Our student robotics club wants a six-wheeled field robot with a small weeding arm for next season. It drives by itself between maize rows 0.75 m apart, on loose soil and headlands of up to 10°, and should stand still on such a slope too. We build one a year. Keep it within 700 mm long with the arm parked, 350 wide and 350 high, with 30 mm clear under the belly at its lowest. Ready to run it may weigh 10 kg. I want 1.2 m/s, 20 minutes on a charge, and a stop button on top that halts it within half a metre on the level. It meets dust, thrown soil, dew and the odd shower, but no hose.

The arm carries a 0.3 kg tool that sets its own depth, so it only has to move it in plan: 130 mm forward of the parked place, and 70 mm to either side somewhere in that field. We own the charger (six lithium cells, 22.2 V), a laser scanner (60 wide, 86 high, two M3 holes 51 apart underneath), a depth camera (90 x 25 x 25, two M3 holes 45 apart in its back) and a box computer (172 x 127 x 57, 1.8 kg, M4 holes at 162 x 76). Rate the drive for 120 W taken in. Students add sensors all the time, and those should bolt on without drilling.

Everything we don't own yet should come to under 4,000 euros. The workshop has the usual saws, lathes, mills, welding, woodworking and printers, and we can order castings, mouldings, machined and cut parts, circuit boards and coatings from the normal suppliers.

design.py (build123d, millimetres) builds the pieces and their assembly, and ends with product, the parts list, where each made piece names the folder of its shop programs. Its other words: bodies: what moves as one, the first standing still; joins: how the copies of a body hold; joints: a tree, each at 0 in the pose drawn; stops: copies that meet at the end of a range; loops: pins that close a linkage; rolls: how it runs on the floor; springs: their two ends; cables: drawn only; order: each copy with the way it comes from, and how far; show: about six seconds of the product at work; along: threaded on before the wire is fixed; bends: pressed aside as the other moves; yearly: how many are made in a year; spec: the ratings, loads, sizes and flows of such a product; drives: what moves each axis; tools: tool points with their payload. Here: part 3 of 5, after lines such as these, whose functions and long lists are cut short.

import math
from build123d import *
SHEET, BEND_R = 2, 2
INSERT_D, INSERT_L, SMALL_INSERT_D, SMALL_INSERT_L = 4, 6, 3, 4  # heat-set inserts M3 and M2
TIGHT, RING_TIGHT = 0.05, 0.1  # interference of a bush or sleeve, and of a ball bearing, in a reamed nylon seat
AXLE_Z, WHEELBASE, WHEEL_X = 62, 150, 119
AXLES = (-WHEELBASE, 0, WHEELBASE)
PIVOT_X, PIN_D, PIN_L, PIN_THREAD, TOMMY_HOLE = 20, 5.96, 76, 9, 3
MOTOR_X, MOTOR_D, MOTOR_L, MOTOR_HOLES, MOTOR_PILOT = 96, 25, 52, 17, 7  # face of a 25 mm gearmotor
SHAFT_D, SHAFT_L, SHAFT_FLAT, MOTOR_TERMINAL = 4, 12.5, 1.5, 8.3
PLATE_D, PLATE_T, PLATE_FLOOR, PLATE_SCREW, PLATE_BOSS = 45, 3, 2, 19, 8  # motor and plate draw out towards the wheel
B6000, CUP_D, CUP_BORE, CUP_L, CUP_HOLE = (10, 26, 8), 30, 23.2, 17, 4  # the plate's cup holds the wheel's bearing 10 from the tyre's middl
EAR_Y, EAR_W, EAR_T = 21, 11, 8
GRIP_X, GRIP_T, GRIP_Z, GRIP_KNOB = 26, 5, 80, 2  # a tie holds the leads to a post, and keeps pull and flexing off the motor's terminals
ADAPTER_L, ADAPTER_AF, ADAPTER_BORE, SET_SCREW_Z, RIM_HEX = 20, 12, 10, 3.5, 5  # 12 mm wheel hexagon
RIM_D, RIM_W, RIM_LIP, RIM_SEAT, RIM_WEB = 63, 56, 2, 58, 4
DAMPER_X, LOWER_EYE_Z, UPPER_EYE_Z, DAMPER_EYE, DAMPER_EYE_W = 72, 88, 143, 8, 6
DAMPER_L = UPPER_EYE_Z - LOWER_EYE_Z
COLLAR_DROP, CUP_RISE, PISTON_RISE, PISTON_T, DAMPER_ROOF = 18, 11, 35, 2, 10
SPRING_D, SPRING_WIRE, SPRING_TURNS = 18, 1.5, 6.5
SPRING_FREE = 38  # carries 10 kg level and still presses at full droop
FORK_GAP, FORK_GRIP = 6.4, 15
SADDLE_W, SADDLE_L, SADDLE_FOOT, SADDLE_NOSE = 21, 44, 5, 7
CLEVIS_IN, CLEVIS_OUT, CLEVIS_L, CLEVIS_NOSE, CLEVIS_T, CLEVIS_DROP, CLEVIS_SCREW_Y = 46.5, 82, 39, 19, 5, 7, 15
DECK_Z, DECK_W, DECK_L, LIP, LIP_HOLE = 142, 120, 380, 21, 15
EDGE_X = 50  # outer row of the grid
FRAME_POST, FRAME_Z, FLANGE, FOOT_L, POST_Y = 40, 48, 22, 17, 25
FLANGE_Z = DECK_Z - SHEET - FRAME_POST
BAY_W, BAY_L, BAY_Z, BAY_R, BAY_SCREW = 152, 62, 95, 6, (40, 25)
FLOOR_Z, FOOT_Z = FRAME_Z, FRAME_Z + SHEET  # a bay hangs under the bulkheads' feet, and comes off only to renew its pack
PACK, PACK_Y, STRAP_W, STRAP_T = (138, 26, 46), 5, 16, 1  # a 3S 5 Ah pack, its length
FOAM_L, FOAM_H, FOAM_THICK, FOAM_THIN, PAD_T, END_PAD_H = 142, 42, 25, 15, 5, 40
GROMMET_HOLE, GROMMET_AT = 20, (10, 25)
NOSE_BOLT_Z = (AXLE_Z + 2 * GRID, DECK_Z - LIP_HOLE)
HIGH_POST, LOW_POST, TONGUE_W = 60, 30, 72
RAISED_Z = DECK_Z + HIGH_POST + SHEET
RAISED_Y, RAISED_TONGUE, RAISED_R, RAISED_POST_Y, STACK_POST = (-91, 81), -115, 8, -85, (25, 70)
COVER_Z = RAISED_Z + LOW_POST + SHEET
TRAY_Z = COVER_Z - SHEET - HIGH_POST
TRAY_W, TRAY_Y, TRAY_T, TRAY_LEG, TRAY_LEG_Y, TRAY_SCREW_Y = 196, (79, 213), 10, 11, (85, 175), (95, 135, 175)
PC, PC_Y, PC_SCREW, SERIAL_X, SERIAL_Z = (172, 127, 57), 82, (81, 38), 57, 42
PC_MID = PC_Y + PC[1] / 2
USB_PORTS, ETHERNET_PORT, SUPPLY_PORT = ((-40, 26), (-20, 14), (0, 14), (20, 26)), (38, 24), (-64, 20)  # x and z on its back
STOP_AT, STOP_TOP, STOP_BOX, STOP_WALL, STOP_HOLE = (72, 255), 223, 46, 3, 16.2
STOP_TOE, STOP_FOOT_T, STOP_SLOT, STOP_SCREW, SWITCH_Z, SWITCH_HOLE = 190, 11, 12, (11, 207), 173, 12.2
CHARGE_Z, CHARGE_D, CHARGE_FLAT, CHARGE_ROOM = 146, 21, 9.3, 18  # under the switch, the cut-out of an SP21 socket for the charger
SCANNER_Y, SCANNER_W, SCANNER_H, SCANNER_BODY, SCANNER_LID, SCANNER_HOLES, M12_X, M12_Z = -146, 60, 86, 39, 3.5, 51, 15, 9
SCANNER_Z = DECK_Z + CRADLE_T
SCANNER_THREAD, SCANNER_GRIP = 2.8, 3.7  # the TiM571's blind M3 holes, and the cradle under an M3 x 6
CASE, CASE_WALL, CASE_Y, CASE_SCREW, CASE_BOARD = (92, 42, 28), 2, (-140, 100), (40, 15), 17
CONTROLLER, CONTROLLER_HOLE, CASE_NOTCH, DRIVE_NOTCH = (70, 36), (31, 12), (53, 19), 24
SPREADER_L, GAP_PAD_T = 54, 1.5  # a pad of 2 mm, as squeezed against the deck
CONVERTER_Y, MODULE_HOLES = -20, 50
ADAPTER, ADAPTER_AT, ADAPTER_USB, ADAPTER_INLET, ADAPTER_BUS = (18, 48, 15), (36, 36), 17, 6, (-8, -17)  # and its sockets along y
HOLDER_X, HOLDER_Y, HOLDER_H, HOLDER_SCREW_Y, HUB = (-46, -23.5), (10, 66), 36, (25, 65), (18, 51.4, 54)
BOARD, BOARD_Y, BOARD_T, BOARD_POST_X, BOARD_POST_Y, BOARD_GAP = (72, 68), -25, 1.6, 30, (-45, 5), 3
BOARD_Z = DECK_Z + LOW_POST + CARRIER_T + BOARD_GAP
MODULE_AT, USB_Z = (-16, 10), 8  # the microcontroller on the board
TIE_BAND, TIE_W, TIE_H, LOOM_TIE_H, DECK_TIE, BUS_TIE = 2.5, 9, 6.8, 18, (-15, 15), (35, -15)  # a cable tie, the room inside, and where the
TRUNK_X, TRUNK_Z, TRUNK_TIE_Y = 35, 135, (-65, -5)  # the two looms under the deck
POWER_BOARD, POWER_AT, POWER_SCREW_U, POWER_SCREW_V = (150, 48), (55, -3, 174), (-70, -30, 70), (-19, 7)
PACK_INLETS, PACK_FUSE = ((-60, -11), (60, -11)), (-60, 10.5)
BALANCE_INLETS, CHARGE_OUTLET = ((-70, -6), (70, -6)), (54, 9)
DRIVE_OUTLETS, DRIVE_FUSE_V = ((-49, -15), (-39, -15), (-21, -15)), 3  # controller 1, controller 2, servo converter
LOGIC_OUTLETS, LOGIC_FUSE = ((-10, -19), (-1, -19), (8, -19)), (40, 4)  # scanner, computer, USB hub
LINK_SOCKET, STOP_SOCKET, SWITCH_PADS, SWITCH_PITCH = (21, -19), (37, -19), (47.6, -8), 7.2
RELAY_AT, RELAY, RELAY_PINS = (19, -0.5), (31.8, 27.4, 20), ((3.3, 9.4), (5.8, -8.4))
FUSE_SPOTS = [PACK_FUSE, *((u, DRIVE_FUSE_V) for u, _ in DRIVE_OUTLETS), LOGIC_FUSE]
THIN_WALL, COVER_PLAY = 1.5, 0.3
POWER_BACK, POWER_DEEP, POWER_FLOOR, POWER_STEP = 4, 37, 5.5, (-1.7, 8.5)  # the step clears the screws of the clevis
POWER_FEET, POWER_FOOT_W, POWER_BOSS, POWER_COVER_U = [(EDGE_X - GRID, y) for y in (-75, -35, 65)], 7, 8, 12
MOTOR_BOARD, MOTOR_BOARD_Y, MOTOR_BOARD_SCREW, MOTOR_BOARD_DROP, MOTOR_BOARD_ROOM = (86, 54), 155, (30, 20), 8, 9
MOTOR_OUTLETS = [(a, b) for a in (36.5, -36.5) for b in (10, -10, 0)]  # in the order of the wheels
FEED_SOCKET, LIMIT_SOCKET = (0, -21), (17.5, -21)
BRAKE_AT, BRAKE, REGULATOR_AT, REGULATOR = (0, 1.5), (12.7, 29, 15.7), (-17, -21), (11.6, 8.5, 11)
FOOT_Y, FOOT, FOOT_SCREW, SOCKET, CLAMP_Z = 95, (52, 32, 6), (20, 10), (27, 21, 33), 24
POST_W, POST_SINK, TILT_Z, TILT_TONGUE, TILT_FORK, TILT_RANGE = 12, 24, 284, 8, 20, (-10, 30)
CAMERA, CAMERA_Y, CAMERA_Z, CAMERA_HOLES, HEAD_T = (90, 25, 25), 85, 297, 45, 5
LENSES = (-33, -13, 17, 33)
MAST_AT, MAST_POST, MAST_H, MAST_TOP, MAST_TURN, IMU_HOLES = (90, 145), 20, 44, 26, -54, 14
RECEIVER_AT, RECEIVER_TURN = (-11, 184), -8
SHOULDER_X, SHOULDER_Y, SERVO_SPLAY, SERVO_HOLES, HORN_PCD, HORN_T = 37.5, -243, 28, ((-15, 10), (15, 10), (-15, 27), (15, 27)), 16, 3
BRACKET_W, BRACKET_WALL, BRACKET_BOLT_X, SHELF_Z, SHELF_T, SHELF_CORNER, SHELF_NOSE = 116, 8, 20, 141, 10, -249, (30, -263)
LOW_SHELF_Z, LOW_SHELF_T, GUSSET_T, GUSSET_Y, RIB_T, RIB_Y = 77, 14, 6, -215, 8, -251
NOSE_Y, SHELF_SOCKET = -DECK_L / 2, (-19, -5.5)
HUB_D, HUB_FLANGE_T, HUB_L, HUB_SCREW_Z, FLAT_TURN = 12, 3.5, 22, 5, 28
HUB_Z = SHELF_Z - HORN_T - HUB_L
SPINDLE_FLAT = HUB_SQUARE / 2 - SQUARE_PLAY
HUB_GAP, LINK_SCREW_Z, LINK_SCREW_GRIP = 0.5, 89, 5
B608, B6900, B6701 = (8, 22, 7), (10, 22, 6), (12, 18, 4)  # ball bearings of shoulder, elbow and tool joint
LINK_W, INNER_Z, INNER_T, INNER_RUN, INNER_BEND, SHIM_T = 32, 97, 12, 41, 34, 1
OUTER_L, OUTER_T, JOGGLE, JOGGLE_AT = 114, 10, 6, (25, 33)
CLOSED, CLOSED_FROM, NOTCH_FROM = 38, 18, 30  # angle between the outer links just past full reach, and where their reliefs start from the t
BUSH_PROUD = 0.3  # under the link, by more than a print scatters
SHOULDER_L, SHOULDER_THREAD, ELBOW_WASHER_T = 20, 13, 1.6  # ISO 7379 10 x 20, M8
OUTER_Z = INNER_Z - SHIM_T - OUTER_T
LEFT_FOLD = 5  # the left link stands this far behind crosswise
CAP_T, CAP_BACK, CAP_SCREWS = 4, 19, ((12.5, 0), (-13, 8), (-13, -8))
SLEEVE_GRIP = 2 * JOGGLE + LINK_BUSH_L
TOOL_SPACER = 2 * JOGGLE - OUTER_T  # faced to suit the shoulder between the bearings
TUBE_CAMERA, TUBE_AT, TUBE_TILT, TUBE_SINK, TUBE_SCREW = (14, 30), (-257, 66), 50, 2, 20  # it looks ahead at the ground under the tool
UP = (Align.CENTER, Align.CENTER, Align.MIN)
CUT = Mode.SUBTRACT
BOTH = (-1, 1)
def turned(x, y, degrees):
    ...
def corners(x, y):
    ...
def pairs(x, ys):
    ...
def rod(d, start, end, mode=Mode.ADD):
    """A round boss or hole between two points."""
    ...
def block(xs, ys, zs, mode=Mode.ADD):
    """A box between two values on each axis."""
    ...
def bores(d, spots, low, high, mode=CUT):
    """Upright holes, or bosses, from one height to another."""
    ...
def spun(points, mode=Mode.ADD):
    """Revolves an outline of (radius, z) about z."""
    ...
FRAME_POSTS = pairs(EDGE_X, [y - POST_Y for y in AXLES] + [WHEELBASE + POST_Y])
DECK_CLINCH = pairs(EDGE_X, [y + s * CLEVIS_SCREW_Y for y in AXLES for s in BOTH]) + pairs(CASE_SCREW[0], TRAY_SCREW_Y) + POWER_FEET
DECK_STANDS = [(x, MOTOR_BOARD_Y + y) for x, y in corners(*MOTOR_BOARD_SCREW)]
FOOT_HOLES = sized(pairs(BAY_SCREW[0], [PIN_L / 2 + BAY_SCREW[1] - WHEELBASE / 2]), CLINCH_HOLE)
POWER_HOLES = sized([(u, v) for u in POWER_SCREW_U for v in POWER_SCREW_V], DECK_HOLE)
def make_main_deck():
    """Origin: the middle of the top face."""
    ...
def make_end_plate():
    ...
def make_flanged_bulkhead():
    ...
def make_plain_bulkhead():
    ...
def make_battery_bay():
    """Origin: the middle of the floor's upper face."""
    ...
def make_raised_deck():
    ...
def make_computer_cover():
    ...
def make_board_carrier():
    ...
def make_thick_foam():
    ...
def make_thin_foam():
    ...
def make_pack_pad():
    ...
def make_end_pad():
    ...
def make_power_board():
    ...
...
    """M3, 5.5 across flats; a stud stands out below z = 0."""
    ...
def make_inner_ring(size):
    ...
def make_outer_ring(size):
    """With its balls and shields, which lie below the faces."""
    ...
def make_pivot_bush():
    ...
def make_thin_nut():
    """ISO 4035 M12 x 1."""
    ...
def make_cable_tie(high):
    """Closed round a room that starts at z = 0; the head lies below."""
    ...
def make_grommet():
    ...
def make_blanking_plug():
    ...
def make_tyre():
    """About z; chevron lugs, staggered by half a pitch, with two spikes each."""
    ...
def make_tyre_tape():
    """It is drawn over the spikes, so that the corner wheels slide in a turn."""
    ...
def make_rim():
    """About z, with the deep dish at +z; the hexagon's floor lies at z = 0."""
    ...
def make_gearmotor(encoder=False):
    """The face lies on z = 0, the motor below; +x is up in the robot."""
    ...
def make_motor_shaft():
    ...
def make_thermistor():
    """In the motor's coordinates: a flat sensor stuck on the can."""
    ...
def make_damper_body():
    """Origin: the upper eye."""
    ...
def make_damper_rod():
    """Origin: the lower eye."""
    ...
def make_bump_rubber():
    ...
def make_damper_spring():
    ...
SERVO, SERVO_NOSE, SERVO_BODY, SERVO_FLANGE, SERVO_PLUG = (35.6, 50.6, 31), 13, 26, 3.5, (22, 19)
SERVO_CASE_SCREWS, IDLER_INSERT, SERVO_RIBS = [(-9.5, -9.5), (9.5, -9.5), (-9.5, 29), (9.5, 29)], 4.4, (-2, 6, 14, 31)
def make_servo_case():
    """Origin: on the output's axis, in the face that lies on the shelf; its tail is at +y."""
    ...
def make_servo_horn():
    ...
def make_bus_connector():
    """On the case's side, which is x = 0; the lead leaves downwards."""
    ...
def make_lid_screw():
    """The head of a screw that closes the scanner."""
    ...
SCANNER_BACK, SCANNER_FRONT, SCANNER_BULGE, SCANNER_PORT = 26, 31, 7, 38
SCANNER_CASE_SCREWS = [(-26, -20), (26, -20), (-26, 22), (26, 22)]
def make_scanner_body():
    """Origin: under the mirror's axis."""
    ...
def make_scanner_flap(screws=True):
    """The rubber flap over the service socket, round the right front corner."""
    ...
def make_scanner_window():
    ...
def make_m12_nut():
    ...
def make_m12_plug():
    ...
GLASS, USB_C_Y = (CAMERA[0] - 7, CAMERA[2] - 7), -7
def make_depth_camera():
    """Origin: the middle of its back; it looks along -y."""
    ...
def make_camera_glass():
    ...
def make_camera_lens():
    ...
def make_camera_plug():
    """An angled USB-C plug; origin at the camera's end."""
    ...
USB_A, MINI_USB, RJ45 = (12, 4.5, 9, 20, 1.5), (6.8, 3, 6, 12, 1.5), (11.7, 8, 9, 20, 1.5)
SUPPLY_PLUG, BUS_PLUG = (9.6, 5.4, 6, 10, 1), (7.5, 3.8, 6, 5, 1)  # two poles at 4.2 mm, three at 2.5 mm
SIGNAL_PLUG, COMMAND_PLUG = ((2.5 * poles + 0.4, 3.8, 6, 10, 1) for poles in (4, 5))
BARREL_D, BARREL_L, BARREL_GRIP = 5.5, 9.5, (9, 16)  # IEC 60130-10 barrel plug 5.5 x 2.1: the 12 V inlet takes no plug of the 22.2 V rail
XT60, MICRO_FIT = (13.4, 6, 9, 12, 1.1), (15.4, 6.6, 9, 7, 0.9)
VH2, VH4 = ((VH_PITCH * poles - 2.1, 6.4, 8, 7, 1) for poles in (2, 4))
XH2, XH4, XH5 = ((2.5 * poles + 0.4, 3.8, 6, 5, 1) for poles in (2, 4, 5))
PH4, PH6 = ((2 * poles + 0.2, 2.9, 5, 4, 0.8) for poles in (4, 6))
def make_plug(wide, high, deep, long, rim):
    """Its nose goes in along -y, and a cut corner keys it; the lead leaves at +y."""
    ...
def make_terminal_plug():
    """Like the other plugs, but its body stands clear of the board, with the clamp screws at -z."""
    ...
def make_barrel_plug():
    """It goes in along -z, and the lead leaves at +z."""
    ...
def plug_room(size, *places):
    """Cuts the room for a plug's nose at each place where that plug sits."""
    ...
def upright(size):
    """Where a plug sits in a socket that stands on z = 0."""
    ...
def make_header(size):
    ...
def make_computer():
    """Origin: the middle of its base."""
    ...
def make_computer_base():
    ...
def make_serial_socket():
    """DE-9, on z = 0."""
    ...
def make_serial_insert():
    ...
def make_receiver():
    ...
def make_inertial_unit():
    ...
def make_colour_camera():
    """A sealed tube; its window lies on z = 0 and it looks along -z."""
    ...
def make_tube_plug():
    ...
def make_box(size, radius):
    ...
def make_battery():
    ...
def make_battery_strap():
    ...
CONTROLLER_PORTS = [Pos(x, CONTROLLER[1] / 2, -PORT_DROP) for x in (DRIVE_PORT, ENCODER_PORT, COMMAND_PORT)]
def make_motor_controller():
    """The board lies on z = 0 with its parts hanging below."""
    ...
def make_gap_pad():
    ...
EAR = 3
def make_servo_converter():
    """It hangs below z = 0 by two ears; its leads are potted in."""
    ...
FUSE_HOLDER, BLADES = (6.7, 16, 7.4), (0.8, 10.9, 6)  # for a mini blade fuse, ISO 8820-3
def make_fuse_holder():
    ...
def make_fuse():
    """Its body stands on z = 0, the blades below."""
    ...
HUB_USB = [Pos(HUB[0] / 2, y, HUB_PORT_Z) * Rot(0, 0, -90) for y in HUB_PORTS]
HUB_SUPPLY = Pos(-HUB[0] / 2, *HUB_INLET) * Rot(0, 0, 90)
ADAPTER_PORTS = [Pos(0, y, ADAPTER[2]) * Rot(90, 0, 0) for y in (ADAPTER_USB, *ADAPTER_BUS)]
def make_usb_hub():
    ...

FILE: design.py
def make_bus_adapter():
    with BuildPart() as adapter:
        add(make_box(ADAPTER, 1.5))
        for size, place in zip((MINI_USB, BUS_PLUG, BUS_PLUG), ADAPTER_PORTS):
            plug_room(size, place)
        bores(BARREL_D, [(0, ADAPTER_INLET)], ADAPTER[2] - BARREL_L - 0.5, ADAPTER[2])
        bores(2, [(0, ADAPTER_INLET)], ADAPTER[2] - BARREL_L - 0.5, ADAPTER[2] - 2, Mode.ADD)
    return adapter.part

def make_microcontroller():
    """An Arduino Nano in its sockets, with the USB socket at -x."""
    with BuildPart() as module:
        for s in BOTH:
            block((-19, 19), (s * 6.35, s * 8.9), (0, USB_Z - 3.6))
        block((-21.6, 21.6), (-8.9, 8.9), (USB_Z - 3.6, USB_Z - 2))
        block((-23, -14), (-3.9, 3.9), (USB_Z - 2, USB_Z + 2))
        block((-23, -17), (-3.4, 3.4), (USB_Z - 1.5, USB_Z + 1.5), CUT)
        block((-3, 4), (-3.5, 3.5), (USB_Z - 2, USB_Z - 1))
    return module.part


USB_PLUG_L = 31


def make_usb_plug():
    with BuildPart() as plug:
        block((-20, 0), (-6, 6), (-4.5, 4.5))
        chamfer(plug.edges().group_by(Axis.X)[0], 2)
        block((0, 5.5), (-3.4, 3.4), (-1.5 - TIGHT / 2, 1.5 + TIGHT / 2))
        rod(5, (-19, 0, 0), (-USB_PLUG_L, 0, 0))
        for k in range(4):
            rod(7.5 - 0.4 * k, (-21 - 2.6 * k, 0, 0), (-22.6 - 2.6 * k, 0, 0))
    return plug.part


def make_loose_plug(wide, long, high):
    """A plug housing with its latch; the lead goes in at +y."""
    with BuildPart() as plug:
        Box(wide, long, high)
        block((-1.5, 1.5), (-long / 2, long / 4), (high / 2, high / 2 + 2))
        with Locations((0, -long / 2, 0)):
            with GridLocations(wide / 2 - 0.3, 0, 2, 1):
                Box(wide / 2 - 1.4, long / 2, high - 2, mode=CUT)
    return plug.part


COUPLING_L = 24


def make_lead_coupling():
    """Five single pin and socket housings side by side; the leads go in along y."""
    with BuildPart() as coupling:
        Box(12.7, COUPLING_L, 2.5)
        with Locations((0, 0, 1.25), (0, 0, -1.25)):
            with GridLocations(2.54, 0, 4, 1):
                Box(0.3, COUPLING_L, 0.6, mode=CUT)
            Box(12.7, 0.4, 0.6, mode=CUT)
    return coupling.part


STOP_D, STOP_COLLAR, STOP_COLLAR_H, STOP_HEAD, STOP_HEAD_H, STOP_RISE, STOP_TRAVEL = 16, 20, 5, 30, 14, 27, 4
STOP_THREAD, STOP_NUT_H, STOP_DEEP, STOP_BLOCK, STOP_TAB, STOP_TAB_Y = 9.5, 4, 28, (8.8, 17.8), (2.8, 0.5, 6), 6.7


def make_stop_body():
    with BuildPart() as body:
        Cylinder(STOP_COLLAR / 2, STOP_COLLAR_H, align=UP)
        fillet(body.edges().group_by(Axis.Z)[-1], 1.2)
        bores(STOP_D, [(0, 0)], -STOP_THREAD, 0, Mode.ADD)
        bores(0.82 * STOP_D + 0.3, [(0, 0)], 0, STOP_COLLAR_H)  # the head's stem slides here
    return body.part


def make_stop_head():
    with BuildPart() as head:
        bores(STOP_HEAD, [(0, 0)], STOP_RISE - STOP_HEAD_H, STOP_RISE, Mode.ADD)
        fillet(head.edges().group_by(Axis.Z)[-1], STOP_HEAD_H / 2)
        fillet(head.edges().group_by(Axis.Z)[0], 1.5)
        bores(0.82 * STOP_D, [(0, 0)], STOP_COLLAR_H - 0.8, STOP_RISE - 2.8, Mode.ADD)
    return head.part


def make_stop_nut():
    with BuildPart() as nut:
        with Locations((0, 0, -SHEET - STOP_NUT_H / 2)):
            Cylinder(STOP_COLLAR / 2, STOP_NUT_H)
            with PolarLocations(STOP_COLLAR / 2, 12):
                Cylinder(1, STOP_NUT_H, mode=CUT)
            Cylinder(STOP_D / 2, STOP_NUT_H, mode=CUT)
    return nut.part


def make_stop_contacts():
    with BuildPart() as contacts:
        with Locations((0, 0, -STOP_THREAD - 3)):
            Box(STOP_COLLAR, STOP_COLLAR, 6)  # coupling on the body's end
        fillet(contacts.edges().filter_by(Axis.Z), 2)
        with Locations(*[(x, 0, -STOP_DEEP) for x, _ in pairs(STOP_BLOCK[0] / 2, [0])]):
            Box(STOP_BLOCK[0] - 0.3, STOP_BLOCK[1], STOP_DEEP - STOP_THREAD - 6, align=UP)
        with Locations(*[(x, y, -STOP_DEEP - STOP_TAB[2]) for x, y in corners(STOP_BLOCK[0] / 2, STOP_TAB_Y)]):
            Box(*STOP_TAB, align=UP)
    return contacts.part


SWITCH_DEEP, SWITCH_TAB, SWITCH_BUSH, SWITCH_PIVOT, SWITCH_THROW = 22, 8, 10, 6, 20


def make_main_switch():
    """The wall's face is z = 0, and the body lies behind the wall."""
    with BuildPart() as switch:
        block((-9.5, 9.5), (-8, 8), (-SWITCH_DEEP, -STOP_WALL))
        bores(12, [(0, 0)], -STOP_WALL, SWITCH_BUSH, Mode.ADD)
        bores(8.7, [(0, 0)], 1, SWITCH_BUSH)
        for s in BOTH:
            block((s * 1.3, s * 2.1), (-3.15, 3.15), (-SWITCH_DEEP - SWITCH_TAB, -SWITCH_DEEP))
    return switch.part


def make_switch_lever():
    """Origin: its pivot."""
    with BuildPart() as lever:
        spun([(0, -3), (3, -3), (4.2, -1), (4.2, 1), (2, 3.5), (2.5, 17.5), (1.5, 19), (0, 19)])
    return lever.part


CHARGE_DEEP, CHARGE_THREAD, CHARGE_FLANGE, CHARGE_COLLAR, CHARGE_NUT = 17, 10, (27, 3), (23, 8), (25, 4)


def make_charge_socket():
    """The wall's face is z = 0; its contacts are female, so that a finger reaches none."""
    r, (flange, thick), (collar, long) = CHARGE_D / 2, CHARGE_FLANGE, CHARGE_COLLAR
    with BuildPart() as socket:
        spun([(0, -CHARGE_DEEP), (7, -CHARGE_DEEP), (7, -CHARGE_THREAD), (r - 0.5, -CHARGE_THREAD), (r, 0.5 - CHARGE_THREAD), (r, 0), (flange / 2, 0), (flange / 2, thick),
              (collar / 2, thick), (collar / 2, thick + long), (9, thick + long), (9, thick), (7, thick), (7, thick + long - 1), (0, thick + long - 1)])
        block((-r, r), (CHARGE_FLAT, r), (-CHARGE_THREAD, 0), CUT)
        bores(1.2, [(0, 0), *(turned(4.8, 0, 45 * k) for k in range(8))], thick, thick + long)
    return socket.part


def make_charge_nut():
    with BuildPart() as nut:
        with BuildSketch():
            RegularPolygon(CHARGE_NUT[0] / 2, 6, major_radius=False)
            Circle(CHARGE_D / 2, mode=CUT)
        extrude(amount=CHARGE_NUT[1])
    return nut.part


def make_charge_cap():
    r, (collar, long) = CHARGE_FLANGE[0] / 2, CHARGE_COLLAR
    with BuildPart() as cap:
        spun([(collar / 2, 0.5), (r, 0.5), (r, long + 1), (r - 1, long + 2), (0, long + 2), (0, long), (collar / 2, long)])
        with PolarLocations(r + 0.4, 12):
            Cylinder(1, long + 2, align=UP, mode=CUT)
    return cap.part


# ---- Places

XP, XM, YP, YM, ZP, ZM = (1, 0, 0), (-1, 0, 0), (0, 1, 0), (0, -1, 0), (0, 0, 1), (0, 0, -1)


def aim(at, way, across=None):
    """A place whose z points that way."""
    return Location(Plane(at, x_dir=across or (ZP if way[0] else XP), z_dir=way))


def heads(spots, z, way=ZP):
    return [aim((x, y, z), way) for x, y in spots]


def port(at, behind=0):
    """A point on the axis of a socket in the computer's back."""
    return at[0], PC_Y + PC[1] + behind, TRAY_Z + at[1]


UNDER_DECK = DECK_Z - SHEET
WHEELS = [(side, y) for side in BOTH for y in AXLES]  # 1 to 3 on the right, 4 to 6 on the left, from the front
STATIONS = [Pos(0, y, 0) * Rot(0, 0, 90 - 90 * side) for side, y in WHEELS]  # +x points outwards
MOTORS = [p * aim((MOTOR_X, 0, AXLE_Z), XP) for p in STATIONS]
HUBS = [p * aim((WHEEL_X, 0, AXLE_Z), XP) for p in STATIONS]
TYRES = [aim((side * WHEEL_X, y, AXLE_Z), XP) for side, y in WHEELS]
CORNERS, MIDDLES = (0, 2, 3, 5), (1, 4)
SADDLES = [p * Pos(DAMPER_X, 0, AXLE_Z) * Rot(0, 0, 180) for p in STATIONS]
CLEVISES = [p * Pos(DAMPER_X, 0, UPPER_EYE_Z) for p in STATIONS]
FORKS = [q for saddle, clevis in zip(SADDLES, CLEVISES) for q in (saddle * Pos(0, 0, LOWER_EYE_Z - AXLE_Z), clevis)]
FRONT_PLATES = [Pos(0, y - PIN_L / 2, AXLE_Z) for y in AXLES]
REAR_PLATES = [Pos(0, y + PIN_L / 2, AXLE_Z) * Rot(0, 0, 180) for y in AXLES]
BAYS = [Pos(0, s * WHEELBASE / 2, FLOOR_Z) * Rot(0, 0, 90 + 90 * s) for s in BOTH]  # +y points to the middle axle
DECK_POSTS = pairs(EDGE_X, [RAISED_POST_Y]) + pairs(STACK_POST[0], STACK_POST[1:])
BOARD_POSTS = pairs(BOARD_POST_X, BOARD_POST_Y)
CONVERTER_SCREWS = [(0, CONVERTER_Y + s * MODULE_HOLES / 2) for s in BOTH]
HOLDER_SCREWS = [(-EDGE_X, y) for y in HOLDER_SCREW_Y]
CASES = [Pos(0, y, UNDER_DECK) * Rot(0, 0, turn) for y, turn in zip(CASE_Y, (0, 180))]  # +y points to the middle axle
CONTROLLERS = [p * Pos(0, 0, CASE_WALL - CASE[2] + CASE_BOARD) for p in CASES]
CONTROLLER_PLUGS = [[p * q for q in CONTROLLER_PORTS] for p in CONTROLLERS]
HUB_PLACE, ADAPTER_PLACE = Pos(*HOLDER_AT, DECK_Z + HOLDER_FOOT), Pos(*ADAPTER_AT, DECK_Z)
BARREL = ADAPTER_PLACE * Pos(0, ADAPTER_INLET, ADAPTER[2])
POWER_CASE, POWER = Pos(*POWER_AT[:2], DECK_Z), aim(POWER_AT, XP, YP)
POWER_FACE = POWER * Pos(0, 0, BOARD_T)
INLETS, BALANCES = ([POWER_FACE * Pos(*at) * Rot(0, 0, turn) for at, turn in zip(spots, (90, -90))] for spots in (PACK_INLETS, BALANCE_INLETS))
DRIVES, LOGICS, (LINK, STOP_LINK, CHARGE_LINK) = ([POWER_FACE * Pos(*at) for at in spots]
                                                  for spots in (DRIVE_OUTLETS, LOGIC_OUTLETS, (LINK_SOCKET, STOP_SOCKET, CHARGE_OUTLET)))
FUSES = [POWER_FACE * Pos(*at, FUSE_HOLDER[2]) for at in FUSE_SPOTS]
MOTOR_FACE = Pos(0, MOTOR_BOARD_Y, DECK_Z - MOTOR_BOARD_DROP - BOARD_T) * Rot(0, 180, 0)
MOTOR_PORTS = [MOTOR_FACE * Pos(a, b) * Rot(0, 0, math.copysign(90, a)) for a, b in MOTOR_OUTLETS]
FEED, LIMIT = MOTOR_FACE * Pos(*FEED_SOCKET), MOTOR_FACE * Pos(*LIMIT_SOCKET)
LOOM_TIES = [*heads(pairs(TRUNK_X, TRUNK_TIE_Y), DECK_Z - LOOM_TIE_H), Pos(*BUS_TIE, UNDER_DECK)]
STOP, SWITCH = Pos(*STOP_AT, STOP_TOP), aim((STOP_AT[0], STOP_AT[1] + STOP_BOX / 2, SWITCH_Z), YP, XM)
CHARGE = Pos(0, 0, CHARGE_Z - SWITCH_Z) * SWITCH
SCANNER = Pos(0, SCANNER_Y, SCANNER_Z)
M12_PLUGS = [SCANNER * aim((s * M12_X, SCANNER_PORT, M12_Z), YP) for s in BOTH]
TRAY = Pos(0, PC_MID, TRAY_Z)
SERIALS = [aim((s * SERIAL_X, PC_Y, TRAY_Z + SERIAL_Z), YM) for s in BOTH]
MODULE = Pos(MODULE_AT[0], BOARD_Y + MODULE_AT[1], BOARD_Z + BOARD_T)
FOOT_PLACE, TILT, DEPTH_CAMERA = Pos(0, FOOT_Y, COVER_Z), Pos(0, FOOT_Y, TILT_Z), Pos(0, CAMERA_Y, CAMERA_Z)
MAST = Pos(*MAST_AT, COVER_Z + MAST_POST) * Rot(0, 0, MAST_TURN)
BRACKET = Pos(0, SHOULDER_Y, LOW_SHELF_Z)
COLOUR_CAMERA = BRACKET * TUBE * Pos(0, 0, TUBE_SINK)
SHOULDERS = pairs(SHOULDER_X, [SHOULDER_Y])
SERVOS = [Pos(s * SHOULDER_X, SHOULDER_Y, SHELF_Z) * Rot(0, 0, s * SERVO_SPLAY) for s in BOTH]
FLATS = (180 + FLAT_TURN, LEFT_FOLD - FLAT_TURN)
SPINDLES = [Pos(x, y, 0) * Rot(0, 0, a) for (x, y), a in zip(SHOULDERS, FLATS)]
ELBOWS = [Vector(SHOULDERS[0]) + Vector(-ELBOW[0], ELBOW[1]), Vector(SHOULDERS[1]) + Vector(turned(*ELBOW, LEFT_FOLD))]
SPAN = ELBOWS[1] - ELBOWS[0]
TOOL = ELBOWS[0] + SPAN / 2 + Vector(SPAN.Y, -SPAN.X).normalized() * math.sqrt(OUTER_L**2 - SPAN.length**2 / 4)
TOOL_RANGE = math.floor(2 * math.degrees(math.asin(SPAN.length / 2 / OUTER_L)) - CLOSED)
OUTERS = [Pos(e.X, e.Y, OUTER_Z) * Rot(0, 0, math.degrees(math.atan2(TOOL.Y - e.Y, TOOL.X - e.X))) for e in ELBOWS]
ELBOW_BEARINGS = [Pos(e.X, e.Y, INNER_Z + z) for e in ELBOWS for z in (0, ELBOW_STEP)]
CAP = OUTERS[1] * Pos(OUTER_L, 0, JOGGLE + OUTER_T)
TOOL_BEARINGS = [CAP * Pos(0, 0, -z) for z in (OUTER_T, B6701[2])]
COUPLING = Pos(-78, 64, 162) * Rot(0, 0, 102) * Rot(-38, 0, 0) * Rot(0, -40, 0)
LOOSE_PLUGS = [Pos(-73, -96, 150) * Rot(0, 0, -72) * Rot(30, 0, 0), Pos(-74, -113, 150) * Rot(0, 0, -25) * Rot(50, 0, 0)]

if __name__ == "__main__":
    m3 = {length: make_cap_screw(3, length) for length in (4, 6, 8, 10, 12, 20, 25)}
    m2, m25, m4, shoulder_screw = make_cap_screw(2, 6), make_cap_screw(2.5, 10), make_cap_screw(4, 12), make_shoulder_screw()
    button, clinch_nut = {length: make_button_screw(length) for length in (6, 8)}, make_clinch_nut()
    lock_nut, nut, big_nut, set_screw, tapping_screw = make_nut(3), make_nut(3, lock=False), make_nut(8, lock=False), make_set_screw(4), make_tapping_screw()
    insert, small_insert = make_insert(3, INSERT_D, INSERT_L), make_insert(2, SMALL_INSERT_D, SMALL_INSERT_L)
    frame_post, high_post, board_post = make_standoff(FRAME_POST), make_standoff(HIGH_POST), make_standoff(LOW_POST)
    tongue_post, mast_post = make_standoff(LOW_POST, stud=True), make_standoff(MAST_POST, stud=True)
    washer, big_washer, shim, board_spacer = make_ring(4.3, 9, 0.8), make_ring(8.4, 16, ELBOW_WASHER_T), make_ring(10, 16, SHIM_T), make_ring(3.2, 6, BOARD_GAP)
    end_plate, flanged_bulkhead, plain_bulkhead, bay = make_end_plate(), make_flanged_bulkhead(), make_plain_bulkhead(), make_battery_bay()
    pack, strap, thick_foam, thin_foam, grommet = make_battery(), make_battery_strap(), make_thick_foam(), make_thin_foam(), make_grommet()
    pack_pad, end_pad, long_m4, wave_washer = make_pack_pad(), make_end_pad(), make_cap_screw(4, 16), make_ring(4.3, 9, 0.5)
    pin, housing, bush, saddle, clevis = make_pivot_pin(), make_motor_housing(), make_pivot_bush(), make_damper_saddle(), make_damper_clevis()
    motor, encoder_motor, motor_shaft, thermistor = make_gearmotor(), make_gearmotor(encoder=True), make_motor_shaft(), make_thermistor()
    adapter, rim, tyre, tape = make_wheel_adapter(), make_rim(), make_tyre(), make_tyre_tape()
    damper_body, damper_rod, spring, rubber = make_damper_body(), make_damper_rod(), make_damper_spring(), make_bump_rubber()
    case, controller, m12_nut, m12_plug = make_controller_case(), make_motor_controller(), make_m12_nut(), make_m12_plug()
    serial_socket, serial_insert, lens, scanner_screw = make_serial_socket(), make_serial_insert(), make_camera_lens(), make_lid_screw()
    servo, horn, connector, blank = make_servo_case(), make_servo_horn(), make_bus_connector(), make_blanking_plug()
    gap_pad, loom_tie, tie, motor_plate, fuse_holder = make_gap_pad(), make_cable_tie(LOOM_TIE_H), make_cable_tie(TIE_H), make_motor_plate(), make_fuse_holder()
    header, fuse = {size: make_header(size) for size in (XT60, MICRO_FIT, VH2, VH4, XH2, XH4, XH5, PH4, PH6)}, make_fuse()
    plug = {size: make_plug(*size) for size in (USB_A, MINI_USB, RJ45, SUPPLY_PLUG, BUS_PLUG, SIGNAL_PLUG, COMMAND_PLUG, *header)}
    terminal_plug, clinch_standoff = make_terminal_plug(), make_clinch_standoff()
    hub, spindle, elbow_bush, idler_insert = make_servo_hub(), make_shoulder_shaft(), make_elbow_bush(), make_ring(2.5, IDLER_INSERT, 4)
    inner = {size: make_inner_ring(size) for size in (B608, B6000, B6900, B6701)}
    outer = {size: make_outer_ring(size) for size in (B608, B6000, B6900, B6701)}
    assembly = Compound(children=[
        Pos(0, 0, DECK_Z) * make_main_deck(),  # Main deck-1
        *[p * end_plate for p in (FRONT_PLATES[0], REAR_PLATES[2])],  # End plate
        *[p * flanged_bulkhead for p in FRONT_PLATES[1:]],  # Flanged bulkhead
        *[p * plain_bulkhead for p in REAR_PLATES[:2]],  # Plain bulkhead
        *[p * bay for p in BAYS],  # Battery bay
        *[p * q * button[6] for p in BAYS for q in heads(corners(*BAY_SCREW), -SHEET, ZM)],  # Bay screw
        *[p * Pos(x, y, FOOT_Z - AXLE_Z) * clinch_nut for p in FRONT_PLATES[1:] + REAR_PLATES[:2] for x, y, _ in FOOT_HOLES],  # Bay nut
        *[p * aim((s * PACK[0] / 2, PACK_Y, PAD_T + END_PAD_H / 2), (-s, 0, 0)) * end_pad for p in BAYS for s in BOTH],  # End pad
        *[p * Pos(0, PACK_Y, PAD_T) * pack_pad for p in BAYS],  # Pack pad
        *[p * Pos(0, PACK_Y, PAD_T) * pack for p in BAYS],  # Battery
        *[p * Pos(0, PACK_Y) * strap for p in BAYS],  # Battery strap
        *[p * aim((0, PIN_L / 2 + SHEET - WHEELBASE / 2, SHEET), YM) * thick_foam for p in BAYS],  # Thick foam
        *[p * aim((0, WHEELBASE / 2 - PIN_L / 2 - SHEET - FOAM_THIN, SHEET), YM) * thin_foam for p in BAYS],  # Thin foam
        *[p * frame_post for p in heads(FRAME_POSTS, FLANGE_Z)],  # Frame post
        *[p * m3[8] for p in heads(FRAME_POSTS, FLANGE_Z - SHEET, ZM)],  # Flange screw
        *[p * m3[8] for p in heads(FRAME_POSTS, DECK_Z)],  # Deck screw
        Pos(*GROMMET_AT, DECK_Z) * grommet,  # Grommet-1
        *[p * clinch_nut for p in heads(DECK_CLINCH, UNDER_DECK, ZM)],  # Deck nut
        *[p * aim((PIVOT_X, -PIN_L / 2, AXLE_Z), YP) * pin for p in STATIONS],  # Pivot pin
        *[p * aim((PIVOT_X, s * (PIN_L / 2 + SHEET), AXLE_Z), (0, s, 0)) * button[8] for p in STATIONS for s in BOTH],  # Pivot screw, thread lock
        *[p * Pos(PIVOT_X, 0, AXLE_Z) * housing for p in STATIONS],  # Motor housing
        *[p * aim((PIVOT_X, s * EYE_Y, AXLE_Z), (0, s, 0)) * bush for p in STATIONS for s in BOTH],  # Pivot bush
        *[MOTORS[k] * motor for k in CORNERS],  # Gearmotor
        *[MOTORS[k] * encoder_motor for k in MIDDLES],  # Encoder gearmotor
        *[MOTORS[k] * motor_shaft for k in CORNERS],  # Gearmotor shaft
        *[MOTORS[k] * motor_shaft for k in MIDDLES],  # Encoder gearmotor shaft
        *[p * thermistor for p in MOTORS],  # Thermistor
        *[p * aim((GRIP_X - GRIP_T, 0, GRIP_Z), XP, YP) * tie for p in STATIONS],  # Lead tie
        *[p * motor_plate for p in MOTORS],  # Motor plate
        *[p * Pos(0, s * MOTOR_HOLES / 2, PLATE_FLOOR) * button[6] for p in MOTORS for s in BOTH],  # Motor screw, thread lock
        *[p * Pos(s * PLATE_SCREW, 0) * insert for p in MOTORS for s in BOTH],  # Housing insert
        *[p * Pos(s * PLATE_SCREW, 0, PLATE_T) * button[8] for p in MOTORS for s in BOTH],  # Plate screw
        *[p * Pos(0, 0, -ADAPTER_L) * adapter for p in HUBS],  # Wheel adapter
        *[p * aim((SHAFT_FLAT + 4, 0, SET_SCREW_Z - ADAPTER_L), XP) * set_screw for p in HUBS],  # Adapter set screw, thread lock
        *[p * Pos(0, 0, CUP_STEP) * inner[B6000] for p in MOTORS],  # Wheel inner ring
        *[p * Pos(0, 0, CUP_STEP) * outer[B6000] for p in MOTORS],  # Wheel outer ring
        *[p * rim for p in HUBS],  # Rim
        *[p * tyre for p in TYRES],  # Tyre
        *[TYRES[k] * tape for k in CORNERS],  # Tyre tape
        *[p * Pos(0, 0, RIM_WEB) * washer for p in HUBS],  # Wheel washer
        *[p * Pos(0, 0, RIM_WEB + 0.8) * wave_washer for p in HUBS],  # Wheel spring washer
        *[p * Pos(0, 0, RIM_WEB + 0.8 + 0.5) * m4 for p in HUBS],  # Wheel screw
        *[p * saddle for p in SADDLES],  # Damper saddle
        *[p * Pos(0, s * EAR_Y, EAR_T / 2 + SADDLE_FOOT) * m3[20] for p in SADDLES for s in BOTH],  # Saddle screw
        *[p * aim((0, s * EAR_Y, -EAR_T / 2), ZM) * lock_nut for p in SADDLES for s in BOTH],  # Saddle nut
        *[p * clevis for p in CLEVISES],  # Damper clevis
        *[p * Pos(EDGE_X, s * CLEVIS_SCREW_Y, DECK_Z + CLEVIS_T) * m3[10] for p in STATIONS for s in BOTH],  # Clevis screw
        *[p * damper_body for p in CLEVISES],  # Damper body
        *[p * Pos(0, 0, -DAMPER_L) * damper_rod for p in CLEVISES],  # Damper rod
        *[p * Pos(0, 0, CUP_RISE - DAMPER_L) * spring for p in CLEVISES],  # Damper spring
        *[p * Pos(0, 0, CUP_RISE - DAMPER_L) * rubber for p in CLEVISES],  # Bump rubber
        *[p * aim((0, -FORK_GRIP / 2, 0), YM) * m3[20] for p in FORKS],  # Eye screw
        *[p * aim((0, FORK_GRIP / 2, 0), YP) * lock_nut for p in FORKS],  # Eye nut
        *[p * case for p in CASES],  # Controller case
        *[p * Pos(x, y) * insert for p in CASES for x, y in corners(*CASE_SCREW)],  # Case insert
        *[p * controller for p in CONTROLLERS],  # Motor controller
        *[p * Pos(x, y, BOARD_T) * tapping_screw for p in CONTROLLERS for x, y in corners(*CONTROLLER_HOLE)],  # Controller screw
        *[p * Pos(0, 0, -GAP_PAD_T) * gap_pad for p in CASES],  # Gap pad
        *[p * m3[8] for p in heads(CASE_SCREWS, DECK_Z)],  # Case screw
        *[ports[0] * terminal_plug for ports in CONTROLLER_PLUGS],  # Controller drive plug
        *[ports[1] * plug[SIGNAL_PLUG] for ports in CONTROLLER_PLUGS],  # Controller signal plug
        *[ports[2] * plug[COMMAND_PLUG] for ports in CONTROLLER_PLUGS],  # Controller command plug
        *[p * clinch_standoff for p in heads(DECK_STANDS, DECK_Z, ZM)],  # Deck standoff
        MOTOR_FACE * Pos(0, 0, -BOARD_T) * make_motor_board(),  # Motor board-1
        MOTOR_FACE * Pos(*BRAKE_AT) * make_box(BRAKE, 0.5),  # Changeover relay-1
        *[p * header[VH2] for p in MOTOR_PORTS],  # Motor socket
        FEED * header[VH4],  # Feed socket-1
        LIMIT * header[PH6],  # Limit socket-1
        *[p * upright(VH2) * plug[VH2] for p in MOTOR_PORTS],  # Motor plug
        FEED * upright(VH4) * plug[VH4],  # Feed plug-1
        LIMIT * upright(PH6) * plug[PH6],  # Limit plug-1
        MOTOR_FACE * make_motor_board_cover(),  # Motor board cover-1
        *[MOTOR_FACE * p * m3[20] for p in heads(corners(*MOTOR_BOARD_SCREW), MOTOR_BOARD_ROOM + THIN_WALL)],  # Motor board screw
        POWER_CASE * make_power_case(),  # Power case-1
        *[p * m3[10] for p in heads(POWER_FEET, DECK_Z + POWER_FLOOR)],  # Power case screw
        *[POWER * Pos(u, v) * insert for u, v, _ in POWER_HOLES],  # Power board insert
        *[POWER_CASE * aim((POWER_DEEP, u, z), XP) * insert for u, z in POWER_COVER_SCREWS],  # Power cover insert

        POWER_CASE * make_power_cover(),  # Power cover-1
        *[POWER_CASE * aim((POWER_DEEP + THIN_WALL, u, z), XP) * button[8] for u, z in POWER_COVER_SCREWS],  # Power cover screw
        POWER * make_power_board(),  # Power board-1
        *[POWER_FACE * Pos(u, v) * m3[8] for u, v, _ in POWER_HOLES],  # Power board screw
        POWER_FACE * Pos(*RELAY_AT) * make_box(RELAY, 1),  # Drive relay-1
        *[POWER_FACE * Pos(*at) * fuse_holder for at in FUSE_SPOTS],  # Fuse holder
        FUSES[0] * fuse,  # Pack fuse-1
        *[p * fuse for p in FUSES[1:3]],  # Controller fuse
        *[p * fuse for p in FUSES[3:]],  # Branch fuse
        *[p * header[XT60] for p in INLETS],  # Pack socket
        *[p * header[VH2] for p in DRIVES],  # Drive socket
        *[p * header[XH2] for p in LOGICS],  # Logic socket
        LINK * header[XH5],  # Link socket-1
        STOP_LINK * header[PH4],  # Stop socket-1
        *[p * header[XH4] for p in BALANCES],  # Balance socket
        CHARGE_LINK * header[MICRO_FIT],  # Charge lead socket-1
        *[p * upright(XT60) * plug[XT60] for p in INLETS],  # Pack plug
        *[p * upright(VH2) * plug[VH2] for p in DRIVES],  # Drive plug
        *[p * upright(XH2) * plug[XH2] for p in LOGICS],  # Logic plug
        LINK * upright(XH5) * plug[XH5],  # Link plug-1
        STOP_LINK * upright(PH4) * plug[PH4],  # Stop plug-1
        *[p * upright(XH4) * plug[XH4] for p in BALANCES],  # Balance plug
        CHARGE_LINK * upright(MICRO_FIT) * plug[MICRO_FIT],  # Charge lead plug-1
        Pos(0, CONVERTER_Y, UNDER_DECK) * make_servo_converter(),  # Servo converter-1
        *[p * m3[10] for p in heads(CONVERTER_SCREWS, DECK_Z)],  # Converter screw
        *[p * lock_nut for p in heads(CONVERTER_SCREWS, UNDER_DECK - EAR, ZM)],  # Converter nut
        ADAPTER_PLACE * make_bus_adapter(),  # Bus adapter-1
        ADAPTER_PLACE * ADAPTER_PORTS[0] * plug[MINI_USB],  # Adapter USB plug-1
        *[ADAPTER_PLACE * p * plug[BUS_PLUG] for p in ADAPTER_PORTS[1:]],  # Adapter bus plug
        BARREL * make_barrel_plug(),  # Adapter barrel plug-1
        Pos(*HOLDER_AT, DECK_Z) * make_hub_holder(),  # Hub holder-1
        HUB_PLACE * make_usb_hub(),  # USB hub-1
        *[HUB_PLACE * p * plug[USB_A] for p in HUB_USB],  # Hub USB plug
        *[p * plug[SUPPLY_PLUG] for p in (Pos(port(SUPPLY_PORT)), HUB_PLACE * HUB_SUPPLY)],  # Supply plug
        *[p * m3[10] for p in heads(HOLDER_SCREWS, DECK_Z + HOLDER_FOOT)],  # Holder screw
        *[p * lock_nut for p in heads(HOLDER_SCREWS, UNDER_DECK, ZM)],  # Holder nut
        STOP * make_stop_housing(),  # Stop housing-1
        *[p * m3[20] for p in heads(STOP_SCREWS, TRAY_Z - TRAY_T - STOP_FOOT_T, ZM)],  # Stop housing screw
        *[p * insert for p in heads(STOP_SCREWS, TRAY_Z)],  # Tray insert
        STOP * make_stop_body(),  # Stop button body-1
        STOP * make_stop_head(),  # Stop button head-1
        STOP * Pos(0, 0, SHEET - STOP_WALL) * make_stop_nut(),  # Stop button nut-1
        STOP * make_stop_contacts(),  # Stop button contacts-1
        SWITCH * make_main_switch(),  # Main switch-1
        SWITCH * Pos(0, 0, SWITCH_PIVOT) * Rot(-SWITCH_THROW / 2, 0, 0) * make_switch_lever(),  # Main switch lever-1
        SWITCH * make_ring(12, 17, 2.5),  # Main switch nut-1
        CHARGE * make_charge_socket(),  # Charge socket-1
        CHARGE * Pos(0, 0, -STOP_WALL - CHARGE_NUT[1]) * make_charge_nut(),  # Charge socket nut-1
        CHARGE * Pos(0, 0, CHARGE_FLANGE[1]) * make_charge_cap(),  # Charge socket cap-1
        Pos(0, SCANNER_Y, DECK_Z) * make_scanner_cradle(),  # Scanner cradle-1
        *[SCANNER * p * m3[12] for p in heads(CRADLE_SCREWS, -3)],  # Cradle screw
        SCANNER * make_scanner_body(),  # Laser scanner-1
        SCANNER * make_scanner_window(),  # Scanner window-1
        SCANNER * make_scanner_flap(),  # Scanner flap-1
        *[SCANNER * p * scanner_screw for p in heads(SCANNER_CASE_SCREWS, SCANNER_BODY + SCANNER_LID)],  # Scanner lid screw
        *[SCANNER * p * m3[6] for p in heads(pairs(SCANNER_HOLES / 2, [0]), -SCANNER_GRIP, ZM)],  # Scanner screw
        *[p * m12_nut for p in M12_PLUGS],  # M12 plug nut
        *[p * m12_plug for p in M12_PLUGS],  # M12 plug
        *[p * board_post for p in heads(BOARD_POSTS, DECK_Z)],  # Board post
        *[p * high_post for p in heads(DECK_POSTS, DECK_Z)],  # Deck post
        *[p * m3[8] for p in heads(BOARD_POSTS + DECK_POSTS, UNDER_DECK, ZM)],  # Post screw
        Pos(0, BOARD_Y, BOARD_Z - BOARD_GAP) * make_board_carrier(),  # Board carrier-1
        *[p * board_spacer for p in heads(BOARD_POSTS, BOARD_Z - BOARD_GAP)],  # Board spacer
        Pos(0, BOARD_Y, BOARD_Z) * make_sensor_board(),  # Sensor board-1
        *[p * m3[12] for p in heads(BOARD_POSTS, BOARD_Z + BOARD_T)],  # Board screw
        MODULE * make_microcontroller(),  # Microcontroller-1
        MODULE * Pos(-23, 0, USB_Z) * make_usb_plug(),  # USB plug-1
        Pos(0, 0, RAISED_Z) * make_raised_deck(),  # Raised deck-1
        *[p * m3[8] for p in heads(DECK_POSTS[:2], RAISED_Z)],  # Raised deck screw
        *[p * tongue_post for p in heads(DECK_POSTS[2:], RAISED_Z)],  # Tongue post
        TRAY * make_computer_tray(),  # Computer tray-1
        *[TRAY * p * m3[10] for p in heads(TRAY_SCREWS, DECK_Z + LEG_GRIP - TRAY_Z)],  # Tray screw
        *[p * high_post for p in heads(COVER_POSTS, TRAY_Z)],  # Cover post
        *[p * m3[12] for p in heads(COVER_POSTS, TRAY_Z - TRAY_GRIP, ZM)],  # Cover post screw
        TRAY * make_computer(),  # Computer-1
        TRAY * make_computer_base(),  # Computer base-1
        *[p * serial_socket for p in SERIALS],  # Serial socket
        *[p * serial_insert for p in SERIALS],  # Serial insert
        *[Pos(port(at)) * plug[USB_A] for at in USB_PORTS],  # Computer USB plug
        Pos(port(ETHERNET_PORT)) * plug[RJ45],  # Ethernet plug-1
        *[TRAY * p * wave_washer for p in heads(corners(*PC_SCREW), -TRAY_GRIP, ZM)],  # Computer washer
        *[TRAY * p * long_m4 for p in heads(corners(*PC_SCREW), -TRAY_GRIP - 0.5, ZM)],  # Computer screw
        Pos(0, 0, COVER_Z) * make_computer_cover(),  # Computer cover-1
        *[p * m3[8] for p in heads(COVER_POSTS + DECK_POSTS[2:], COVER_Z)],  # Cover screw
        Pos(*RECEIVER_AT, COVER_Z) * Rot(0, 0, RECEIVER_TURN) * make_receiver(),  # Gamepad receiver-1
        Pos(*MAST_AT, COVER_Z + MAST_POST) * Rot(180, 0, 0) * mast_post,  # Mast post-1
        aim((*MAST_AT, COVER_Z - SHEET), ZM) * m3[8],  # Mast screw-1
        MAST * make_sensor_mast(),  # Sensor mast-1
        MAST * aim((0, 0, 0), ZM) * insert,  # Mast insert-1
        *[MAST * p * small_insert for p in heads(pairs(IMU_HOLES / 2, [0]), MAST_H)],  # Inertial unit insert
        MAST * Pos(0, 0, MAST_H) * make_inertial_unit(),  # Inertial unit-1
        *[MAST * p * m2 for p in heads(pairs(IMU_HOLES / 2, [0]), MAST_H + BOARD_T)],  # Inertial unit screw
        FOOT_PLACE * make_camera_foot(),  # Camera foot-1
        FOOT_PLACE * aim((0, CLAMP_Y, CLAMP_Z), YM) * insert,  # Clamp insert-1
        *[FOOT_PLACE * p * m3[8] for p in heads(corners(*FOOT_SCREW), FOOT[2] - 2.5)],  # Foot screw, thread lock
        *[FOOT_PLACE * p * nut for p in heads(corners(*FOOT_SCREW), -SHEET, ZM)],  # Foot nut
        FOOT_PLACE * aim((0, -POST_W / 2 - 8, CLAMP_Z), YM) * m3[8],  # Post clamp screw-1
        TILT * make_camera_post(),  # Camera post-1
        TILT * make_camera_head(),  # Camera head-1
        TILT * aim((-TILT_FORK / 2, 0, 0), XM) * m3[25],  # Tilt screw-1
        TILT * aim((TILT_FORK / 2, 0, 0), XP) * lock_nut,  # Tilt nut-1
        DEPTH_CAMERA * make_depth_camera(),  # Depth camera-1
        DEPTH_CAMERA * make_camera_glass(),  # Camera glass-1
        *[DEPTH_CAMERA * aim((x, 1.4 - CAMERA[1], 0), YM) * lens for x in LENSES],  # Camera lens
        *[DEPTH_CAMERA * aim((s * CAMERA_HOLES / 2, HEAD_T, 0), YP) * m3[8] for s in BOTH],  # Camera screw
        DEPTH_CAMERA * Pos(-CAMERA[0] / 2, USB_C_Y, 0) * make_camera_plug(),  # Camera plug-1
        BRACKET * make_arm_bracket(),  # Arm bracket-1
        *[aim((x, NOSE_Y - BRACKET_WALL, z), YM) * m3[12] for x, z in pairs(BRACKET_BOLT_X, NOSE_BOLT_Z)],  # Bracket screw
        *[aim((x, NOSE_Y + SHEET, z), YP) * clinch_nut for x, z in pairs(BRACKET_BOLT_X, NOSE_BOLT_Z)],  # Bracket nut
        *[aim((s * BRACKET_W / 2, NOSE_Y + SHELF_SOCKET[0], SHELF_Z + SHELF_SOCKET[1]), (s, 0, 0)) * blank for s in BOTH],  # Blanking plug
        COLOUR_CAMERA * make_colour_camera(),  # Colour camera-1
        COLOUR_CAMERA * Pos(0, 0, TUBE_CAMERA[1]) * make_tube_plug(),  # Colour camera plug-1
        BRACKET * TUBE_CLAMP * Pos(0, 0, TUBE_INSERT) * insert,  # Colour camera insert-1
        BRACKET * TUBE_CLAMP * Pos(0, 0, TUBE_CAMERA[0] / 2 + 6) * make_set_screw(6),  # Colour camera screw-1
        *[p * servo for p in SERVOS],  # Servo
        *[p * q * m2 for p in SERVOS for q in heads(SERVO_CASE_SCREWS, SERVO[2] - 0.5)],  # Servo case screw
        *[p * Pos(0, 0, SERVO[2]) * idler_insert for p in SERVOS],  # Servo idler insert
        *[p * Pos(s * SERVO_BODY / 2, *SERVO_PLUG) * Rot(0, 0, 90 - 90 * s) * connector for p in SERVOS for s in BOTH],  # Bus connector
        *[p * q * m25 for p in SERVOS for q in heads(SERVO_HOLES, -SERVO_GRIP, ZM)],  # Servo screw
        *[p * Pos(0, 0, SHELF_Z) * horn for p in SPINDLES],  # Servo horn
        *[p * Pos(0, 0, HUB_Z) * hub for p in SPINDLES],  # Servo hub
        *[p * q * m2 for p in SPINDLES for q in heads(HORN_SCREWS, HUB_Z + HUB_L - HUB_FLANGE_T, ZM)],  # Horn screw, thread lock
        *[p * aim((SPINDLE_FLAT + 4, 0, HUB_Z + HUB_SCREW_Z), XP) * m3[4] for p in SPINDLES],  # Hub screw, thread lock
        *[p * Pos(0, 0, LOW_SHELF_Z - B608[2]) * spindle for p in SPINDLES],  # Shoulder shaft
        *[p * aim((SPINDLE_FLAT + LINK_SCREW_GRIP, 0, LINK_SCREW_Z), XP) * m3[10] for p in SPINDLES],  # Link screw, thread lock
        *[p * inner[B608] for p in heads(SHOULDERS, LOW_SHELF_Z - B608[2])],  # Shoulder inner ring
        *[p * outer[B608] for p in heads(SHOULDERS, LOW_SHELF_Z - B608[2])],  # Shoulder outer ring
        Pos(*SHOULDERS[0], INNER_Z) * make_right_inner_link(),  # Right inner link-1
        Pos(*SHOULDERS[1], INNER_Z) * Rot(0, 0, LEFT_FOLD) * make_left_inner_link(),  # Left inner link-1
        OUTERS[0] * make_right_outer_link(),  # Right outer link-1
        OUTERS[1] * make_left_outer_link(),  # Left outer link-1
        *[p * inner[B6900] for p in ELBOW_BEARINGS],  # Elbow inner ring
        *[p * outer[B6900] for p in ELBOW_BEARINGS],  # Elbow outer ring
        *[p * Pos(0, 0, -SHIM_T) * shim for p in ELBOW_BEARINGS[1::2]],  # Elbow shim
        *[p * Pos(0, 0, OUTER_T) * elbow_bush for p in OUTERS],  # Elbow bush
        *[p * Pos(0, 0, B6900[2] - SHOULDER_L) * shoulder_screw for p in ELBOW_BEARINGS[1::2]],  # Elbow screw
        *[p * Pos(0, 0, -BUSH_PROUD - ELBOW_WASHER_T) * big_washer for p in OUTERS],  # Elbow washer
        *[p * aim((0, 0, -BUSH_PROUD - ELBOW_WASHER_T), ZM) * big_nut for p in OUTERS],  # Elbow nut, thread lock
        *[p * inner[B6701] for p in TOOL_BEARINGS],  # Tool inner ring
        *[p * outer[B6701] for p in TOOL_BEARINGS],  # Tool outer ring
        TOOL_BEARINGS[1] * Pos(0, 0, -TOOL_SPACER) * make_tool_spacer(),  # Tool spacer-1
        TOOL_BEARINGS[0] * Pos(0, 0, -TOOL_SPACER) * make_tool_bush(),  # Tool bush-1
        CAP * make_tool_cap(),  # Tool cap-1
        *[CAP * p * insert for p in heads(CAP_SCREWS, 0)],  # Cap insert
        *[CAP * p * m3[12] for p in heads(CAP_SCREWS, CAP_T)],  # Cap screw
        CAP * make_tool_sleeve(),  # Tool sleeve-1
        CAP * aim((0, 0, -SLEEVE_GRIP), ZM) * make_thin_nut(),  # Tool nut, thread lock-1
        Pos(*DECK_TIE, UNDER_DECK) * tie,  # Cable tie-1
        *[p * loom_tie for p in LOOM_TIES],  # Loom tie
        COUPLING * make_lead_coupling(),  # Command lead coupling-1
        LOOSE_PLUGS[0] * make_loose_plug(10, 22, 9),  # Spare supply plug-1
        LOOSE_PLUGS[1] * make_loose_plug(12, 11, 5),  # Spare bus plug-1
    ])


# ---- Product

def copies(name, *numbers):
    return [f"{name}-{n}" for n in numbers or [1]]


def first(name, count):
    return copies(name, *range(1, count + 1))


def share(name, unit, each):
    """The copies that belong to one of several like units, counted from 1."""
    return copies(name, *range((unit - 1) * each + 1, unit * each + 1))


def made(name, material, finish):
    return {"folder": name.lower().replace(" ", "_"), "material": material, "finish": finish}


def bought(name, material, finish, grams, *threads):
    return {"bought": name, "material": material, "finish": finish, "grams": grams, **({"threads": list(threads)} if threads else {})}


def thread(d, pitch, start, end, male=False):
    return {"male": male, "d": d, "pitch": pitch, "from": list(start), "to": list(end)}


def tapped(d, pitch, spots, start, end):
    return [thread(d, pitch, (x, y, start), (x, y, end)) for x, y in spots]


def standoff(length, stud=False):
    lower = thread(3, 0.5, (0, 0, 0), (0, 0, -STUD_L), male=True) if stud else thread(3, 0.5, (0, 0, 0), (0, 0, POST_THREAD))
    kind = f"male-female hexagon standoff M3 x {length} + {STUD_L}" if stud else f"hexagon standoff M3 x {length}, female-female"
    return bought(kind + ", 5.5 across flats, nickel-plated brass", "brass", "nickel", round(0.2 * length, 1), lower,
                  thread(3, 0.5, (0, 0, length), (0, 0, length - POST_THREAD)))


# A screw that has neither a lock nut nor thread lock is bought with a nylon patch (DIN 267-28), which does ABS and acrylic no harm.
# Through nylon, M3 screws are tightened to 0.3 N m. The elbow nuts (6 N m) and the tool nut (2 N m) clamp metal only.
STANDARD = {
    "ISO4762 M2x6": ("Inertial unit screw", "Horn screw, thread lock", "Servo case screw"),
    "ISO4762 M2.5x10": ("Servo screw",),
    "ISO4762 M3x4": ("Hub screw, thread lock",),
    "ISO4762 M3x6": ("Scanner screw",),
    "ISO4762 M3x8": ("Flange screw", "Deck screw", "Post screw", "Raised deck screw", "Cover screw", "Mast screw", "Foot screw, thread lock",
                     "Post clamp screw", "Camera screw", "Case screw", "Power board screw"),
    "ISO4762 M3x10": ("Converter screw", "Holder screw", "Clevis screw", "Tray screw", "Link screw, thread lock", "Power case screw"),
    "ISO4762 M3x12": ("Cradle screw", "Board screw", "Bracket screw", "Cover post screw", "Cap screw"),
    "ISO4762 M3x20": ("Saddle screw", "Eye screw", "Stop housing screw", "Motor board screw"),
    "ISO4762 M3x25": ("Tilt screw",),
    "ISO4762 M4x12": ("Wheel screw",),
    "ISO4762 M4x16": ("Computer screw",),
    "DIN137 M4": ("Computer washer", "Wheel spring washer"),
    "ISO7380 M3x6": ("Motor screw, thread lock", "Bay screw"),
    "ISO7380 M3x8": ("Pivot screw, thread lock", "Plate screw", "Power cover screw"),
    "ISO4026 M3x4": ("Adapter set screw, thread lock",),
    "ISO4026 M3x6": ("Colour camera screw",),
    "TAPPING 2.9x9.5": ("Controller screw",),
    "ISO10511 M3": ("Saddle nut", "Eye nut", "Converter nut", "Holder nut", "Tilt nut"),
    "CLINCH M3": ("Bay nut", "Deck nut", "Bracket nut"),
    "STANDOFF M3x8": ("Deck standoff",),
    "ISO4032 M3": ("Foot nut",),
    "ISO4032 M8": ("Elbow nut, thread lock",),
    "ISO4035 M12x1": ("Tool nut, thread lock",),
    "ISO7089 M4": ("Wheel washer",),
    "ISO7089 M8": ("Elbow washer",),
    "INSERT M3x6": ("Case insert", "Mast insert", "Clamp insert", "Cap insert", "Housing insert", "Tray insert", "Power board insert", "Power cover insert",
                    "Colour camera insert"),
    "INSERT M2x4": ("Inertial unit insert",),
    "BEARING 608": ("Shoulder inner ring", "Shoulder outer ring"),
    "BEARING 6000": ("Wheel inner ring", "Wheel outer ring"),
    "BEARING 6900": ("Elbow inner ring", "Elbow outer ring"),
}
GEARMOTOR = "gear motor 25 mm, brushed, suppressed, 24 V 20 W, 34:1 spur gearbox, 220 rpm, 0.85 N m, with soldered leads"
WHEEL = "model truck wheel 124 x 62, spiked tyre bonded to a plated rim, 12 mm hexagon"
COIL_OVER = f"coil-over shock absorber 66 mm, 19 mm stroke, spring {SPRING_WIRE} x {SPRING_D} x {SPRING_FREE} free, 2.3 N/mm, with bump rubber"
BUS_SERVO = "bus servo MX-28, 12 V, 2.5 N m, 55 rpm, 193:1 gearbox, absolute magnetic encoder"
LASER_SCANNER = "2D laser scanner TiM571, 270 degrees, 9 to 28 V, 4 W, Ethernet"
DEPTH = "depth camera D435, USB-C, 5 V 3.5 W"
COMPUTER = "fanless box computer, 9 to 30 V, 25 W"
STOP_BUTTON = "emergency stop button 16 mm, 30 mm head, twist release, 2 NC"
MAIN_SWITCH = "toggle switch 12 mm, 24 V 30 A"
CHARGE_SOCKET = "sealed panel socket SP21, 9 poles, female, keyed, 5 A, IP68, with nut and cap"
M12 = "M12 plug, straight, moulded on its cable"
FACE_THREADS = tapped(3, 0.5, [(0, s * MOTOR_HOLES / 2) for s in BOTH], 0, -5)
PIECES = {
    **{n: made(n, "aluminium 5052-H32", "aluminium") for n in ("Main deck", "Raised deck", "Computer cover")},
    **{n: made(n, "aluminium 5052-H32", "#5d6163 anodised aluminium") for n in ("End plate", "Flanged bulkhead", "Plain bulkhead", "Battery bay")},
    **{n: made(n, "PA12", "#f3f3ea plastic") for n in ("Damper saddle", "Damper clevis", "Scanner cradle", "Computer tray", "Hub holder", "Camera foot",
                                                       "Camera post", "Camera head",
                                                      "Arm bracket", "Right inner link", "Left inner link", "Right outer link", "Left outer link", "Tool cap")},
